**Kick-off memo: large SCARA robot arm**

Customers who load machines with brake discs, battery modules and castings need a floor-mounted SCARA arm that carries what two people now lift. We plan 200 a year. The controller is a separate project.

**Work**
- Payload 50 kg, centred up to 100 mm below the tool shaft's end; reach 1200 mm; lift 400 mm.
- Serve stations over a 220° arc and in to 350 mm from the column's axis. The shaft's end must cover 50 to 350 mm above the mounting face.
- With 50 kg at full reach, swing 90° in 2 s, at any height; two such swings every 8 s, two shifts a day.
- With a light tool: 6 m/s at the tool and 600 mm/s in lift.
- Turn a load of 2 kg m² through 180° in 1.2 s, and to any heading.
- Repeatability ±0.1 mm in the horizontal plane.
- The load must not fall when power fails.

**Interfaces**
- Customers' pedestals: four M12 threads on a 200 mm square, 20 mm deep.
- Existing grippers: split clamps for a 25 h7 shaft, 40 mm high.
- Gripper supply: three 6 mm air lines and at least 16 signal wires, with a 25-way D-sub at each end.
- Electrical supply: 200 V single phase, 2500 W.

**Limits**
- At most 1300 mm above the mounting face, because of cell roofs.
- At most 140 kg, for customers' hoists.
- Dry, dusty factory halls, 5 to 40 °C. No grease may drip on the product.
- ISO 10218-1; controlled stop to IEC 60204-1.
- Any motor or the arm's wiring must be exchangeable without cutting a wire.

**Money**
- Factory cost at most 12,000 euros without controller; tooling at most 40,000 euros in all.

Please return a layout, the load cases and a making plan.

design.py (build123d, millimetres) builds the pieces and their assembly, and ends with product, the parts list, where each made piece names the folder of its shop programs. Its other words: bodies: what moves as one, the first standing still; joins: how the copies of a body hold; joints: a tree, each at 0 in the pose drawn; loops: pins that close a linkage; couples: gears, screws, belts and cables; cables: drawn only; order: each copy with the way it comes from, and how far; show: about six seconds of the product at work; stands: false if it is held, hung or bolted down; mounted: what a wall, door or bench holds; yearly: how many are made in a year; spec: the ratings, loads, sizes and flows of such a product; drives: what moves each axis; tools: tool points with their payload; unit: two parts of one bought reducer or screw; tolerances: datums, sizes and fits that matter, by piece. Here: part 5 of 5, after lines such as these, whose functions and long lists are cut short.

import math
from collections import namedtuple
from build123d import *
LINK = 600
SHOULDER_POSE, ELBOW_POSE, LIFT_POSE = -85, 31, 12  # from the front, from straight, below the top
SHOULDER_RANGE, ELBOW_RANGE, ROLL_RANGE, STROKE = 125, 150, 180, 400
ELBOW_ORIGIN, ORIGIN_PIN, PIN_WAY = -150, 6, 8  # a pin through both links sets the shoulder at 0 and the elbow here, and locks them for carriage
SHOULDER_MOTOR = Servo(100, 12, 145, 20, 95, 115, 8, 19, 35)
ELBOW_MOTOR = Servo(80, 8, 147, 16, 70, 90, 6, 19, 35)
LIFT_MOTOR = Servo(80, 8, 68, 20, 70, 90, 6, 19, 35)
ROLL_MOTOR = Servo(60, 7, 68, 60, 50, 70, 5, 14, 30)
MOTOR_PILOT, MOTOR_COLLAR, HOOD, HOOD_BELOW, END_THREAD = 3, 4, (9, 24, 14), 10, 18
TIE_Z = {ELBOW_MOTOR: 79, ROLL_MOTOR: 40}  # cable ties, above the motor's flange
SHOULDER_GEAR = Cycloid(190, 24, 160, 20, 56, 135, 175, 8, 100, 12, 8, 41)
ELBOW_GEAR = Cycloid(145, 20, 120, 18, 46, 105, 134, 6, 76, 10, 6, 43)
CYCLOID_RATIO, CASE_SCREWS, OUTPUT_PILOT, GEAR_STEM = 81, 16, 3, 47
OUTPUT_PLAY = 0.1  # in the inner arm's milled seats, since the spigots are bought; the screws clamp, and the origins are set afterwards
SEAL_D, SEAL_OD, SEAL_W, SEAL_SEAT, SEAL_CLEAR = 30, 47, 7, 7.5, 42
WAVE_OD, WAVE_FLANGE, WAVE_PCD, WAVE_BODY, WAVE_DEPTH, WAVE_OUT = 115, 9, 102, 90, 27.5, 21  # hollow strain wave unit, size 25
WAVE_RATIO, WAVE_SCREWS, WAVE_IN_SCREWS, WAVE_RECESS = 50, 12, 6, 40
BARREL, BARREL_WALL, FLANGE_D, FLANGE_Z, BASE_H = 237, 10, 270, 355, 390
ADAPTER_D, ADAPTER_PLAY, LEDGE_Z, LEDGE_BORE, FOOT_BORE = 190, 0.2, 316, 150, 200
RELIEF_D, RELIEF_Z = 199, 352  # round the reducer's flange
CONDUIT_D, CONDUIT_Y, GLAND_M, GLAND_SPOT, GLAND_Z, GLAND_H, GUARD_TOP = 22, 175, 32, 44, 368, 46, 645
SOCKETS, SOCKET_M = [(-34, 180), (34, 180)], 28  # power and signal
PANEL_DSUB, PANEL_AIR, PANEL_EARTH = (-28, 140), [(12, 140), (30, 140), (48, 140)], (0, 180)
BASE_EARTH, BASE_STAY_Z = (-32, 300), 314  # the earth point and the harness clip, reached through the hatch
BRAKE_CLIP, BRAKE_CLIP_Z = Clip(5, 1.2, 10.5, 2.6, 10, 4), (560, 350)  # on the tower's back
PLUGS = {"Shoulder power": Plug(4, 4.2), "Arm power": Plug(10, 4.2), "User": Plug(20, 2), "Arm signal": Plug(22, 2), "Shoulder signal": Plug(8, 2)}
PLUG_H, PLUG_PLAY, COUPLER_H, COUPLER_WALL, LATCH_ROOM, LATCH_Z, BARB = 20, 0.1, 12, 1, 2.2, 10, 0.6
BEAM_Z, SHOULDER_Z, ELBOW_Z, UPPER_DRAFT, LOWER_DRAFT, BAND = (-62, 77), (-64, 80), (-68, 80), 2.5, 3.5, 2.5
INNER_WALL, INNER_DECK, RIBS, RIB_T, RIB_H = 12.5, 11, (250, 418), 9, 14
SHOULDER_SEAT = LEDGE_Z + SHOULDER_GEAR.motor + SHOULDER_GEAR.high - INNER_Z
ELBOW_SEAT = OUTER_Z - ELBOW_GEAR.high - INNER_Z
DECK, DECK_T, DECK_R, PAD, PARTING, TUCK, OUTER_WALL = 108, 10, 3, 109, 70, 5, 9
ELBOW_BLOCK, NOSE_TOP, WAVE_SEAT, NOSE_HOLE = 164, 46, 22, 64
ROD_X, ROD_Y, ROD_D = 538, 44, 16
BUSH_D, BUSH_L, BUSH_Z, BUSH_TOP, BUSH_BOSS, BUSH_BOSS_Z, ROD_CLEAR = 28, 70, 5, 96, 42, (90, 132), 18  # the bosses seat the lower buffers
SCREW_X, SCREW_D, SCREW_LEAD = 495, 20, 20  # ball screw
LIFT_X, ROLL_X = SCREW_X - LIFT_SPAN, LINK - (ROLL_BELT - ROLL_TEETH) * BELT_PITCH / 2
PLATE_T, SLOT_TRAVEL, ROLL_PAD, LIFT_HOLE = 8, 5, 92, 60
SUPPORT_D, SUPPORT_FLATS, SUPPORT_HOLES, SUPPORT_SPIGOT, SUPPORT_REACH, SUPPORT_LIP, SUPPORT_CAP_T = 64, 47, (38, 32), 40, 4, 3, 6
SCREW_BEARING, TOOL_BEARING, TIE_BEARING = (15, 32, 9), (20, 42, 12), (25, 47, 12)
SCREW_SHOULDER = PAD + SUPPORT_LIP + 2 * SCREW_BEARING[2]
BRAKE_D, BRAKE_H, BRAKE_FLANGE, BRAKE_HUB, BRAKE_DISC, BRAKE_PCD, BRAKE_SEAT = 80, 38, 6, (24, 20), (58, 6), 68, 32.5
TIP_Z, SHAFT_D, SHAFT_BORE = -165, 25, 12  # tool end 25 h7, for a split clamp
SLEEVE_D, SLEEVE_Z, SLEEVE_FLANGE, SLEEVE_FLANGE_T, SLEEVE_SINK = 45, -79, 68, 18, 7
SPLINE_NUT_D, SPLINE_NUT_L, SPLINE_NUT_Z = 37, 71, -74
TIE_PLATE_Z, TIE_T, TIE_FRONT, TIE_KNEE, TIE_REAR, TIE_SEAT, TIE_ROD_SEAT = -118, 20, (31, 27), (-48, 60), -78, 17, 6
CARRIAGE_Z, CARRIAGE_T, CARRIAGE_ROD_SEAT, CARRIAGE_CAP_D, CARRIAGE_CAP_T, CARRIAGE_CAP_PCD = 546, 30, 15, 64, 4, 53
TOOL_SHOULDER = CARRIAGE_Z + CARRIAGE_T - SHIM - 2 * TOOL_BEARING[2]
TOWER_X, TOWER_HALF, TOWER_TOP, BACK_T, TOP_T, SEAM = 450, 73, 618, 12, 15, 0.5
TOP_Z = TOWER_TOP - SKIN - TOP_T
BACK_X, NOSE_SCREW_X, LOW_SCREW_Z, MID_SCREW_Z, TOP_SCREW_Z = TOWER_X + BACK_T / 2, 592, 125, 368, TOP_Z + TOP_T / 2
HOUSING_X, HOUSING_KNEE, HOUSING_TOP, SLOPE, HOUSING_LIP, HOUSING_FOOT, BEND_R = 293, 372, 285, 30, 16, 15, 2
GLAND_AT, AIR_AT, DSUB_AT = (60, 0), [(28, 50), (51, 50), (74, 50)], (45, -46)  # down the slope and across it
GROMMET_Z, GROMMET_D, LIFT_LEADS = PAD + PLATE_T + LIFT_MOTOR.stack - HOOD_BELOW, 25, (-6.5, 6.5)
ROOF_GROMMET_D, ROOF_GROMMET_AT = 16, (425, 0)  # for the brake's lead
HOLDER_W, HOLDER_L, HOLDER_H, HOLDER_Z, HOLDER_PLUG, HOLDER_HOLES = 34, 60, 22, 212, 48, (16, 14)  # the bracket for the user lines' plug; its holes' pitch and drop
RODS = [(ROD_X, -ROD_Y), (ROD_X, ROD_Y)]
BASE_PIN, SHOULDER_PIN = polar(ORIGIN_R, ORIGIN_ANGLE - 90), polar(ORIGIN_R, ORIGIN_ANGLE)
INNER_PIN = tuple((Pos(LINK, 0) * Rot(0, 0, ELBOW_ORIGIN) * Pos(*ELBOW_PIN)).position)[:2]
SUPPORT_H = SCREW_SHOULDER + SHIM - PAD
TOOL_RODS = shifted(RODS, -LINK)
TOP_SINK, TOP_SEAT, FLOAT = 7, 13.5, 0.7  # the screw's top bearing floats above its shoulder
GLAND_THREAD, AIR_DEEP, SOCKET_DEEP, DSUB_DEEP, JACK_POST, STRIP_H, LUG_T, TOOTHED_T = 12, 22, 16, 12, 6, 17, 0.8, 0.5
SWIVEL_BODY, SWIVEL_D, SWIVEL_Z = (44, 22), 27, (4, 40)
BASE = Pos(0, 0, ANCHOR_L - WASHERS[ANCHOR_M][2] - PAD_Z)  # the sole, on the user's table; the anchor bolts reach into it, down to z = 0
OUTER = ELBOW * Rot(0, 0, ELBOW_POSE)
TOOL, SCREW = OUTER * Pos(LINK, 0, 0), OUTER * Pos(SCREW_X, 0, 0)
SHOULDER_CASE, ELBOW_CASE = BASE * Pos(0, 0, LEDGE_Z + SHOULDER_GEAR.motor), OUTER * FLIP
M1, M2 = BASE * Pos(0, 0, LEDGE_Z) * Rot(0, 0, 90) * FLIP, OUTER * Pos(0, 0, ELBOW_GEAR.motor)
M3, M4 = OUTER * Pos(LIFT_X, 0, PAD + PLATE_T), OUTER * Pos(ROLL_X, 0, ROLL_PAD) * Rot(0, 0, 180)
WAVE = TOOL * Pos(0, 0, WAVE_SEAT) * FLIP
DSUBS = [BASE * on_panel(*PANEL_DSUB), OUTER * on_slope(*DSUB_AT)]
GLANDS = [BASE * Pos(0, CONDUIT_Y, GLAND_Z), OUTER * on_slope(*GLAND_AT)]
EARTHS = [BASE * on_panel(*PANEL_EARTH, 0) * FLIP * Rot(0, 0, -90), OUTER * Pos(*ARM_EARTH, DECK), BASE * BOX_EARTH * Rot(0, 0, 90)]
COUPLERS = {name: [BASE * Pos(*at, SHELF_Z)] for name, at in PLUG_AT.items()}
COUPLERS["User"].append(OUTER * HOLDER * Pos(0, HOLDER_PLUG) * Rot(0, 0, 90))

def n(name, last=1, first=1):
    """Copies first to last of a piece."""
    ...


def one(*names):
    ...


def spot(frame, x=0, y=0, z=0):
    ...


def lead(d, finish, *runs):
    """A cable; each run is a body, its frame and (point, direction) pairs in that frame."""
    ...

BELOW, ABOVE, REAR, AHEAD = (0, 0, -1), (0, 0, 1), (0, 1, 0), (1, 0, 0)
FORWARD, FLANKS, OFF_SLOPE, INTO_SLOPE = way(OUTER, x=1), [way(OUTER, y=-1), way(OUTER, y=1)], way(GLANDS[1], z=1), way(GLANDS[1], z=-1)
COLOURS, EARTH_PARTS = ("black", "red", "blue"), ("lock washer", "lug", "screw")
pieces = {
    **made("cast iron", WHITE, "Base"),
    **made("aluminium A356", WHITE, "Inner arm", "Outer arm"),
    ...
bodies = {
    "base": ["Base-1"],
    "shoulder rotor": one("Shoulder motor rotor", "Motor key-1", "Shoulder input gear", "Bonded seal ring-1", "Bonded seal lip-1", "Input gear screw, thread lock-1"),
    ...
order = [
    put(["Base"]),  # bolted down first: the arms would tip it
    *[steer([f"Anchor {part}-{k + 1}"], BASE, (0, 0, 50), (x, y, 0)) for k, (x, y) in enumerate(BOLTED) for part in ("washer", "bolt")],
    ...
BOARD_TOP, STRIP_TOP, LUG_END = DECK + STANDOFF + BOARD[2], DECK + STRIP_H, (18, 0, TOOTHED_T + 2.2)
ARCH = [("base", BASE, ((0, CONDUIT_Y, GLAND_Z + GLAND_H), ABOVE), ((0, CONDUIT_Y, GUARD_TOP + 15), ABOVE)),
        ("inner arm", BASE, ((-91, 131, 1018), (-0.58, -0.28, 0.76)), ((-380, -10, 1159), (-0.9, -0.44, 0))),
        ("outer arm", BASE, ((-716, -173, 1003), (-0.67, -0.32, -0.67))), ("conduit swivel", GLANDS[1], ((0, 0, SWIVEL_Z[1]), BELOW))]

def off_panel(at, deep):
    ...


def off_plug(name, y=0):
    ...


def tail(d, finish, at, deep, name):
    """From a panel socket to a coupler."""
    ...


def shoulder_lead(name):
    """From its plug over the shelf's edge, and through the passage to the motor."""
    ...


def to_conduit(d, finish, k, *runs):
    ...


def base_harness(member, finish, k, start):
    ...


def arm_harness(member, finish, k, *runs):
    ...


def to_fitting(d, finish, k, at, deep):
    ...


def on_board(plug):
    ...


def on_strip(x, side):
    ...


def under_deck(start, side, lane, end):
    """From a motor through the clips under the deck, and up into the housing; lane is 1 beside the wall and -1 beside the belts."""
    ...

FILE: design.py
def elbow_lead(side):
    face, z = ELBOW_MOTOR.frame / 2, ELBOW_GEAR.motor + ELBOW_MOTOR.stack - HOOD_BELOW
    return [((face + HOOD[0], 5 * side, z), (1, 0, -1.2)), ((face + 16, 5 * side, z - 22), BELOW), ((face + 4.5, 4 * side, ELBOW_GEAR.motor + TIE_Z[ELBOW_MOTOR]), BELOW),
            ((face + 5, 4 * side, 98), BELOW), ((72, 42 * side, 62), (1, 0.7 * side, -0.2))]


def roll_lead(side):
    x = ROLL_X - ROLL_MOTOR.frame / 2 - 5.2
    return [((x, 4 * side, ROLL_PAD + ROLL_MOTOR.stack - HOOD_BELOW - HOOD[2] / 2), BELOW), ((x - 3, 4 * side, 90), BELOW), ((x - 1, 28 * side, 62), (0.3, side, -0.1))]


def lift_lead(y, end):
    return lead(5, "black rubber", ("outer arm", OUTER, ((LIFT_X + LIFT_MOTOR.frame / 2 + HOOD[0], y, GROMMET_Z), AHEAD), ((HOUSING_X + 8, y, GROMMET_Z), AHEAD), end))


SHOULDER_HOOD = (SHOULDER_MOTOR.frame / 2 + HOOD[0] / 2, LEDGE_Z - SHOULDER_MOTOR.stack + HOOD_BELOW + HOOD[2] / 2)
cables = [
    lead(CONDUIT_D, "black plastic", *ARCH),
    *[tail(d, finish, (x + math.copysign(5, x) * side, y - 5), SOCKET_DEEP, f"{name} {kind}")
      for (x, y), kind, finish in zip(SOCKETS, ("power", "signal"), ("black rubber", "grey rubber")) for name, side, d in (("Shoulder", 1, 4), ("Arm", -1, 6))],
    tail(5, "grey rubber", (PANEL_DSUB[0] + 17, PANEL_DSUB[1] + 3), DSUB_DEEP, "User"), shoulder_lead("Shoulder power"), shoulder_lead("Shoulder signal"),
    base_harness("power", "black rubber", 3, off_plug("Arm power")), base_harness("resolvers", "grey rubber", 6, off_plug("Arm signal", -5)),
    base_harness("user", "grey rubber", 2, off_plug("User")), base_harness("brake", "black rubber", 1, off_plug("Arm signal", 6)),
    *[to_conduit(6, f"{colour} plastic", k, ("base", BASE, off_panel(at, AIR_DEEP), ((x, at[1] + 3, BASE_STAY_Z - 16), ABOVE))) for colour, at, k, x in zip(COLOURS, PANEL_AIR, (4, 5, 0), (2, 29, 46))],
    lead(3, "green rubber", ("base", EARTHS[0], (LUG_END, AHEAD), ((28, 0, 13), ABOVE), ((12, -4, 25), (-1, -0.5, 0))), ("base", BASE, (off_panel((SOCKETS[0][0] + 6, SOCKETS[0][1] + 5), SOCKET_DEEP)[0], BELOW))),
    lead(3, "green rubber", ("base", EARTHS[2], (LUG_END, AHEAD)),
         ("base", BASE, ((-31, 125, 262), BELOW), ((-33, 156, 222), REAR), (off_panel((SOCKETS[0][0], SOCKETS[0][1] + 6), SOCKET_DEEP)[0], BELOW))),
    *[to_fitting(6, f"{colour} plastic", k, at, AIR_DEEP) for colour, at, k in zip(COLOURS, AIR_AT, (1, 6, 2))],
    arm_harness("user", "grey rubber", 0, ("outer arm", OUTER, ((HOUSING_X + HOLDER_PLUG + 4, DSUB_AT[1] / 2, 168), (-0.1, -1, 0))), ("outer arm", COUPLERS["User"][1], ((0, 0, PLUG_H), BELOW))),
    lead(5, "grey rubber", ("outer arm", COUPLERS["User"][1], ((0, 0, -COUPLER_H), BELOW)), ("outer arm", DSUBS[1], ((0, 0, -DSUB_DEEP), ABOVE))),
    arm_harness("power", "black rubber", 4, ("outer arm", OUTER, on_strip(5, 1))), arm_harness("resolvers", "grey rubber", 3, ("outer arm", OUTER, on_board("harness"))),
    arm_harness("brake", "black rubber", 5, ("outer arm", OUTER, on_board("brake supply"))),
    under_deck(elbow_lead(-1), -1, 1, on_strip(-25, -1)), under_deck(elbow_lead(1), 1, 1, on_board("elbow")),
    under_deck(roll_lead(-1), -1, -1, on_strip(-5, -1)), under_deck(roll_lead(1), 1, -1, on_board("roll")),
    *map(lift_lead, LIFT_LEADS, (on_strip(25, -1), on_board("lift"))),
    lead(5, "black rubber", ("outer arm", OUTER, ((SCREW_X - BRAKE_D / 2, 0, TOP_Z + TOP_T + 24), (-1, 0, 0)), ((TOWER_X - 10, 0, TOP_Z + TOP_T + 8), BELOW),
                             *[((TOWER_X - BRAKE_CLIP.wall - BRAKE_CLIP.d / 2, 0, z + k), BELOW) for z in BRAKE_CLIP_Z for k in (8, -8)],
                             *[((*ROOF_GROMMET_AT, HOUSING_TOP + k), BELOW) for k in (6, -8)], on_board("brake"))),
    lead(3, "green rubber", ("outer arm", EARTHS[1], (LUG_END, AHEAD), ((62, 4, 26), (0.6, 0.1, 1)), ((84, 11, 42), (1, 0.4, 0))), ("outer arm", OUTER, on_strip(55, -1))),
]


def hinge(name, on, moves, frame, z=0, **more):
    return {"name": name, "type": "hinge", "on": on, "moves": moves, "at": spot(frame, z=z), "axis": [0, 0, 1], **more}


def slide(name, on, moves, frame, z):
    return {"name": name, "type": "slide", "on": on, "moves": moves, "at": spot(frame, z=z), "axis": [0, 0, 1], "range": [LIFT_POSE - STROKE, LIFT_POSE]}


def drive(joint, rated, peak, speed, brake=False):
    return {"joint": joint, "by": one(f"{joint.title()} motor stator", f"{joint.title()} motor rotor"), "rated": rated, "peak": peak, "speed": speed, "brake": brake}


def fit(d, z, x=0, y=0, **more):
    return {"at": [x - d / 2, y, z], "size": "H7", "ra": 1.6, **more}


def level(x, y, z, within=0.05):
    return {"at": [x, y, z], "place": within}


product = {
    "name": "SCARA robot arm, 1200 mm reach",
    "yearly": 200,
    "pieces": pieces,
    "bodies": bodies,
    "joins": [["Shaft seal-1", "Shoulder adapter-1", "press"], ["Shaft seal-2", "Outer arm-1", "press"],
              ["Lift brake rotor-1", "Ball screw-1", "press"], ["Spline nut-1", "Tool sleeve-1", "press"], *[[pin, "Tower bracket-1", "press"] for pin in one("Tower dowel", "Tower diamond pin")],
              *[[f"{buffer}-{k}", f"{holder}-{k}", "press"] for k in (1, 2)
                for buffer, holder in (("Stop buffer", "Stop post"), ("Elbow stop buffer", "Elbow stop post"), ("Upper buffer", "Rod top screw"), ("Lower buffer", "Guide rod"))],
              *[[f"Bracket clinch nut-{k}", f"Cover bracket-{k}", "press"] for k in (1, 2, 3, 4)], *[[nut, "Cable housing-1", "press"] for nut in n("Housing clinch nut", 8)],
              *[[nut, "Plug bracket-1", "press"] for nut in n("Plug bracket clinch nut", 2)], ["User coupler-2", "Plug bracket-1", "snap"], ["User plug-2", "User coupler-2", "snap"],
              *[join for name in PLUGS for join in ([f"{name} coupler-1", "Plug shelf-1", "snap"], [f"{name} plug-1", f"{name} coupler-1", "snap"])],
              ["Elbow cable tie-1", "Elbow motor stator-1", "tie"], ["Roll cable tie-1", "Roll motor stator-1", "tie"]],
    "joints": [
        hinge("shoulder", "base", "inner arm", SHOULDER_CASE, 12, range=[-SHOULDER_RANGE - SHOULDER_POSE, SHOULDER_RANGE - SHOULDER_POSE]),
        hinge("elbow", "inner arm", "outer arm", ELBOW_CASE, 10, range=[-ELBOW_RANGE - ELBOW_POSE, ELBOW_RANGE - ELBOW_POSE]),
        slide("lift", "outer arm", "quill", OUTER * Pos(ROD_X, 0, 0), BUSH_Z + BUSH_L / 2),
        hinge("roll", "outer arm", "sleeve", WAVE, 10, range=[-ROLL_RANGE, ROLL_RANGE]),
        slide("spline", "sleeve", "tool shaft", TOOL, SPLINE_NUT_Z + SPLINE_NUT_L / 2),
        hinge("shoulder rotor", "base", "shoulder rotor", M1, 40), hinge("elbow rotor", "outer arm", "elbow rotor", M2, 40),
        hinge("lift rotor", "outer arm", "lift rotor", M3, 30), hinge("roll rotor", "outer arm", "roll rotor", M4, 30),
        hinge("ball screw", "outer arm", "ball screw", SCREW, SCREW_SHOULDER - SCREW_BEARING[2]), hinge("wave generator", "outer arm", "wave generator", WAVE),
        hinge("conduit swivel", "outer arm", "conduit swivel", GLANDS[1], SWIVEL_BODY[1] / 2, axis=OFF_SLOPE, slack=True),
    ],
    "loops": [{"between": ["quill", "tool shaft"], "at": spot(TOOL, z=TOOL_SHOULDER + TOOL_BEARING[2]), "axis": [0, 0, 1]}],
    "couples": [
        {"follows": "shoulder rotor", "drive": "shoulder", "ratio": CYCLOID_RATIO, "between": one("Shoulder input gear", "Shoulder reducer output"), "unit": True},
        {"follows": "elbow rotor", "drive": "elbow", "ratio": -CYCLOID_RATIO, "between": one("Elbow input gear", "Elbow reducer output"), "unit": True},
        {"follows": "ball screw", "drive": "lift", "ratio": -360 / SCREW_LEAD, "between": one("Ball screw", "Ball nut"), "unit": True},
        {"follows": "lift rotor", "drive": "ball screw", "between": one("Lift motor pulley", "Screw pulley"), "belt": "Lift belt-1"},
        {"follows": "wave generator", "drive": "roll", "ratio": -WAVE_RATIO, "between": one("Roll wave generator", "Roll reducer output"), "unit": True},
        {"follows": "roll rotor", "drive": "wave generator", "between": one("Roll motor pulley", "Reducer pulley"), "belt": "Roll belt-1"},
    ],
    "drives": [drive("shoulder", 174, 520, 235), drive("elbow", 155, 412, 235), drive("lift", 700, 2050, 750, True), drive("roll", 39, 98, 600)],
    "tools": [{"on": "Tool shaft-1", "at": spot(TOOL, z=TIP_Z), "payload_kg": 50}],
    "cables": cables,
    "order": order,
    "show": [{"move": {"lift": -300}, "seconds": 0.8}, {"move": {"lift": 0}, "seconds": 0.7},
             {"move": {"shoulder": 130, "elbow": -100, "roll": 170}, "seconds": 1.5},
             {"move": {"lift": -350}, "seconds": 0.8}, {"move": {"lift": 0}, "seconds": 0.7},
             {"move": {"shoulder": 0, "elbow": 0, "roll": 0}, "seconds": 1.5}],
    "tolerances": {
        # each motor's pilot alone centres its input gear in the reducer, and runs true to the reducer's within 0.03
        "Shoulder adapter": {"general": "ISO 2768-mK", "datums": [[SHOULDER_GEAR.pcd / 2, 0, SHOULDER_GEAR.motor], [SHOULDER_GEAR.pilot / 2, 0, SHOULDER_GEAR.motor - SHOULDER_GEAR.sunk / 2]],
                             "features": [fit(SHOULDER_GEAR.pilot, SHOULDER_GEAR.motor - SHOULDER_GEAR.sunk / 2), fit(SHOULDER_MOTOR.pilot, MOTOR_PILOT / 2, position=0.03),
                                          fit(SEAL_OD, SHOULDER_GEAR.motor - SHOULDER_GEAR.sunk - SEAL_SEAT / 2, size="H8", position=0.05), level(-SHOULDER_MOTOR.pcd / 2, 0, 0)]},
        "Base": {"general": "ISO 2768-mK", "datums": [[SHOULDER_GEAR.pcd / 2, 0, LEDGE_Z], [ADAPTER_D / 2, 0, (LEDGE_Z + RELIEF_Z) / 2]],
                 "features": [fit(ADAPTER_D, (LEDGE_Z + RELIEF_Z) / 2, size="H8"), fit(ORIGIN_PIN, BASE_H - 10, *BASE_PIN, position=0.2)]},
        "Outer arm": {"general": "ISO 2768-mK", "datums": [[ELBOW_GEAR.od / 2, 0, 0], [ELBOW_GEAR.pilot / 2, 0, ELBOW_GEAR.sunk / 2]],
                      "features": [fit(ELBOW_GEAR.pilot, ELBOW_GEAR.sunk / 2), fit(ELBOW_MOTOR.pilot, ELBOW_GEAR.motor - 2, position=0.03),
                                   fit(SEAL_OD, ELBOW_GEAR.sunk + SEAL_SEAT / 2, size="H8", position=0.05),
                                   fit(WAVE_BODY, NOSE_TOP - 10, LINK, position=0.07), *[fit(BUSH_D, NOSE_TOP / 2, *at, position=0.07) for at in RODS],
                                   fit(SUPPORT_SPIGOT, DECK - 2, SCREW_X, position=0.1), level(LINK + WAVE_PCD / 2, 0, WAVE_SEAT), level(BACK_X, 0, PAD)]},
        # both seats are cut from the faced upper rims, which keeps the shoulder's and the elbow's axes parallel
        "Inner arm": {"general": "ISO 2768-mK", "datums": [[SHOULDER_GEAR.out_pcd / 4, 0, SHOULDER_SEAT], [(SHOULDER_GEAR.output + OUTPUT_PLAY) / 2, 0, SHOULDER_SEAT - 1]],
                      "features": [{"at": [LINK + (ELBOW_GEAR.output + OUTPUT_PLAY) / 2, 0, ELBOW_SEAT + 1], "position": 0.1, "ra": 1.6}, level(LINK + ELBOW_GEAR.out_pcd / 4, 0, ELBOW_SEAT, 0.045),
                                   fit(ORIGIN_PIN, BEAM_Z[1] - INNER_DECK / 2, *INNER_PIN, position=0.2)]},
        "Carriage": {"general": "ISO 2768-mK", "datums": [[ROD_X - LINK, 0, CARRIAGE_T], [TOOL_BEARING[1] / 2, 0, CARRIAGE_T / 2]],
                     "features": [fit(TOOL_BEARING[1], CARRIAGE_T / 2), *[fit(ROD_D, CARRIAGE_ROD_SEAT / 2, *at, position=0.05) for at in TOOL_RODS],
                                  level(TOOL_BEARING[1] / 2 - 1, 0, TOOL_SHOULDER - CARRIAGE_Z)]},
        "Screw support": {"general": "ISO 2768-mK", "datums": [[SUPPORT_D / 2 - 3, 0, SUPPORT_H]],
                          "features": [fit(SCREW_BEARING[1], SCREW_BEARING[2]), level(SCREW_BEARING[1] / 2 - 1, 0, SUPPORT_LIP)]},
        "Tool sleeve": {"general": "ISO 2768-mK", "features": [{"at": [-SPLINE_NUT_D / 2, 0, SLEEVE_Z / 2], "size": "H6", "ra": 0.8}]},
        "Top plate": {"general": "ISO 2768-mK", "features": [fit(SCREW_BEARING[1], TOP_T - TOP_SEAT / 2, SCREW_X)]},
        "Tie plate": {"general": "ISO 2768-mK", "features": [fit(TIE_BEARING[1], TIE_T - TIE_SEAT + TIE_BEARING[2] / 2)]},
    },
    "stands": False,
    "mounted": ["Base-1", *n("Anchor bolt", 3)],
    "spec": {"grams": 124000, "volts": 200, "watts": 2500},
}
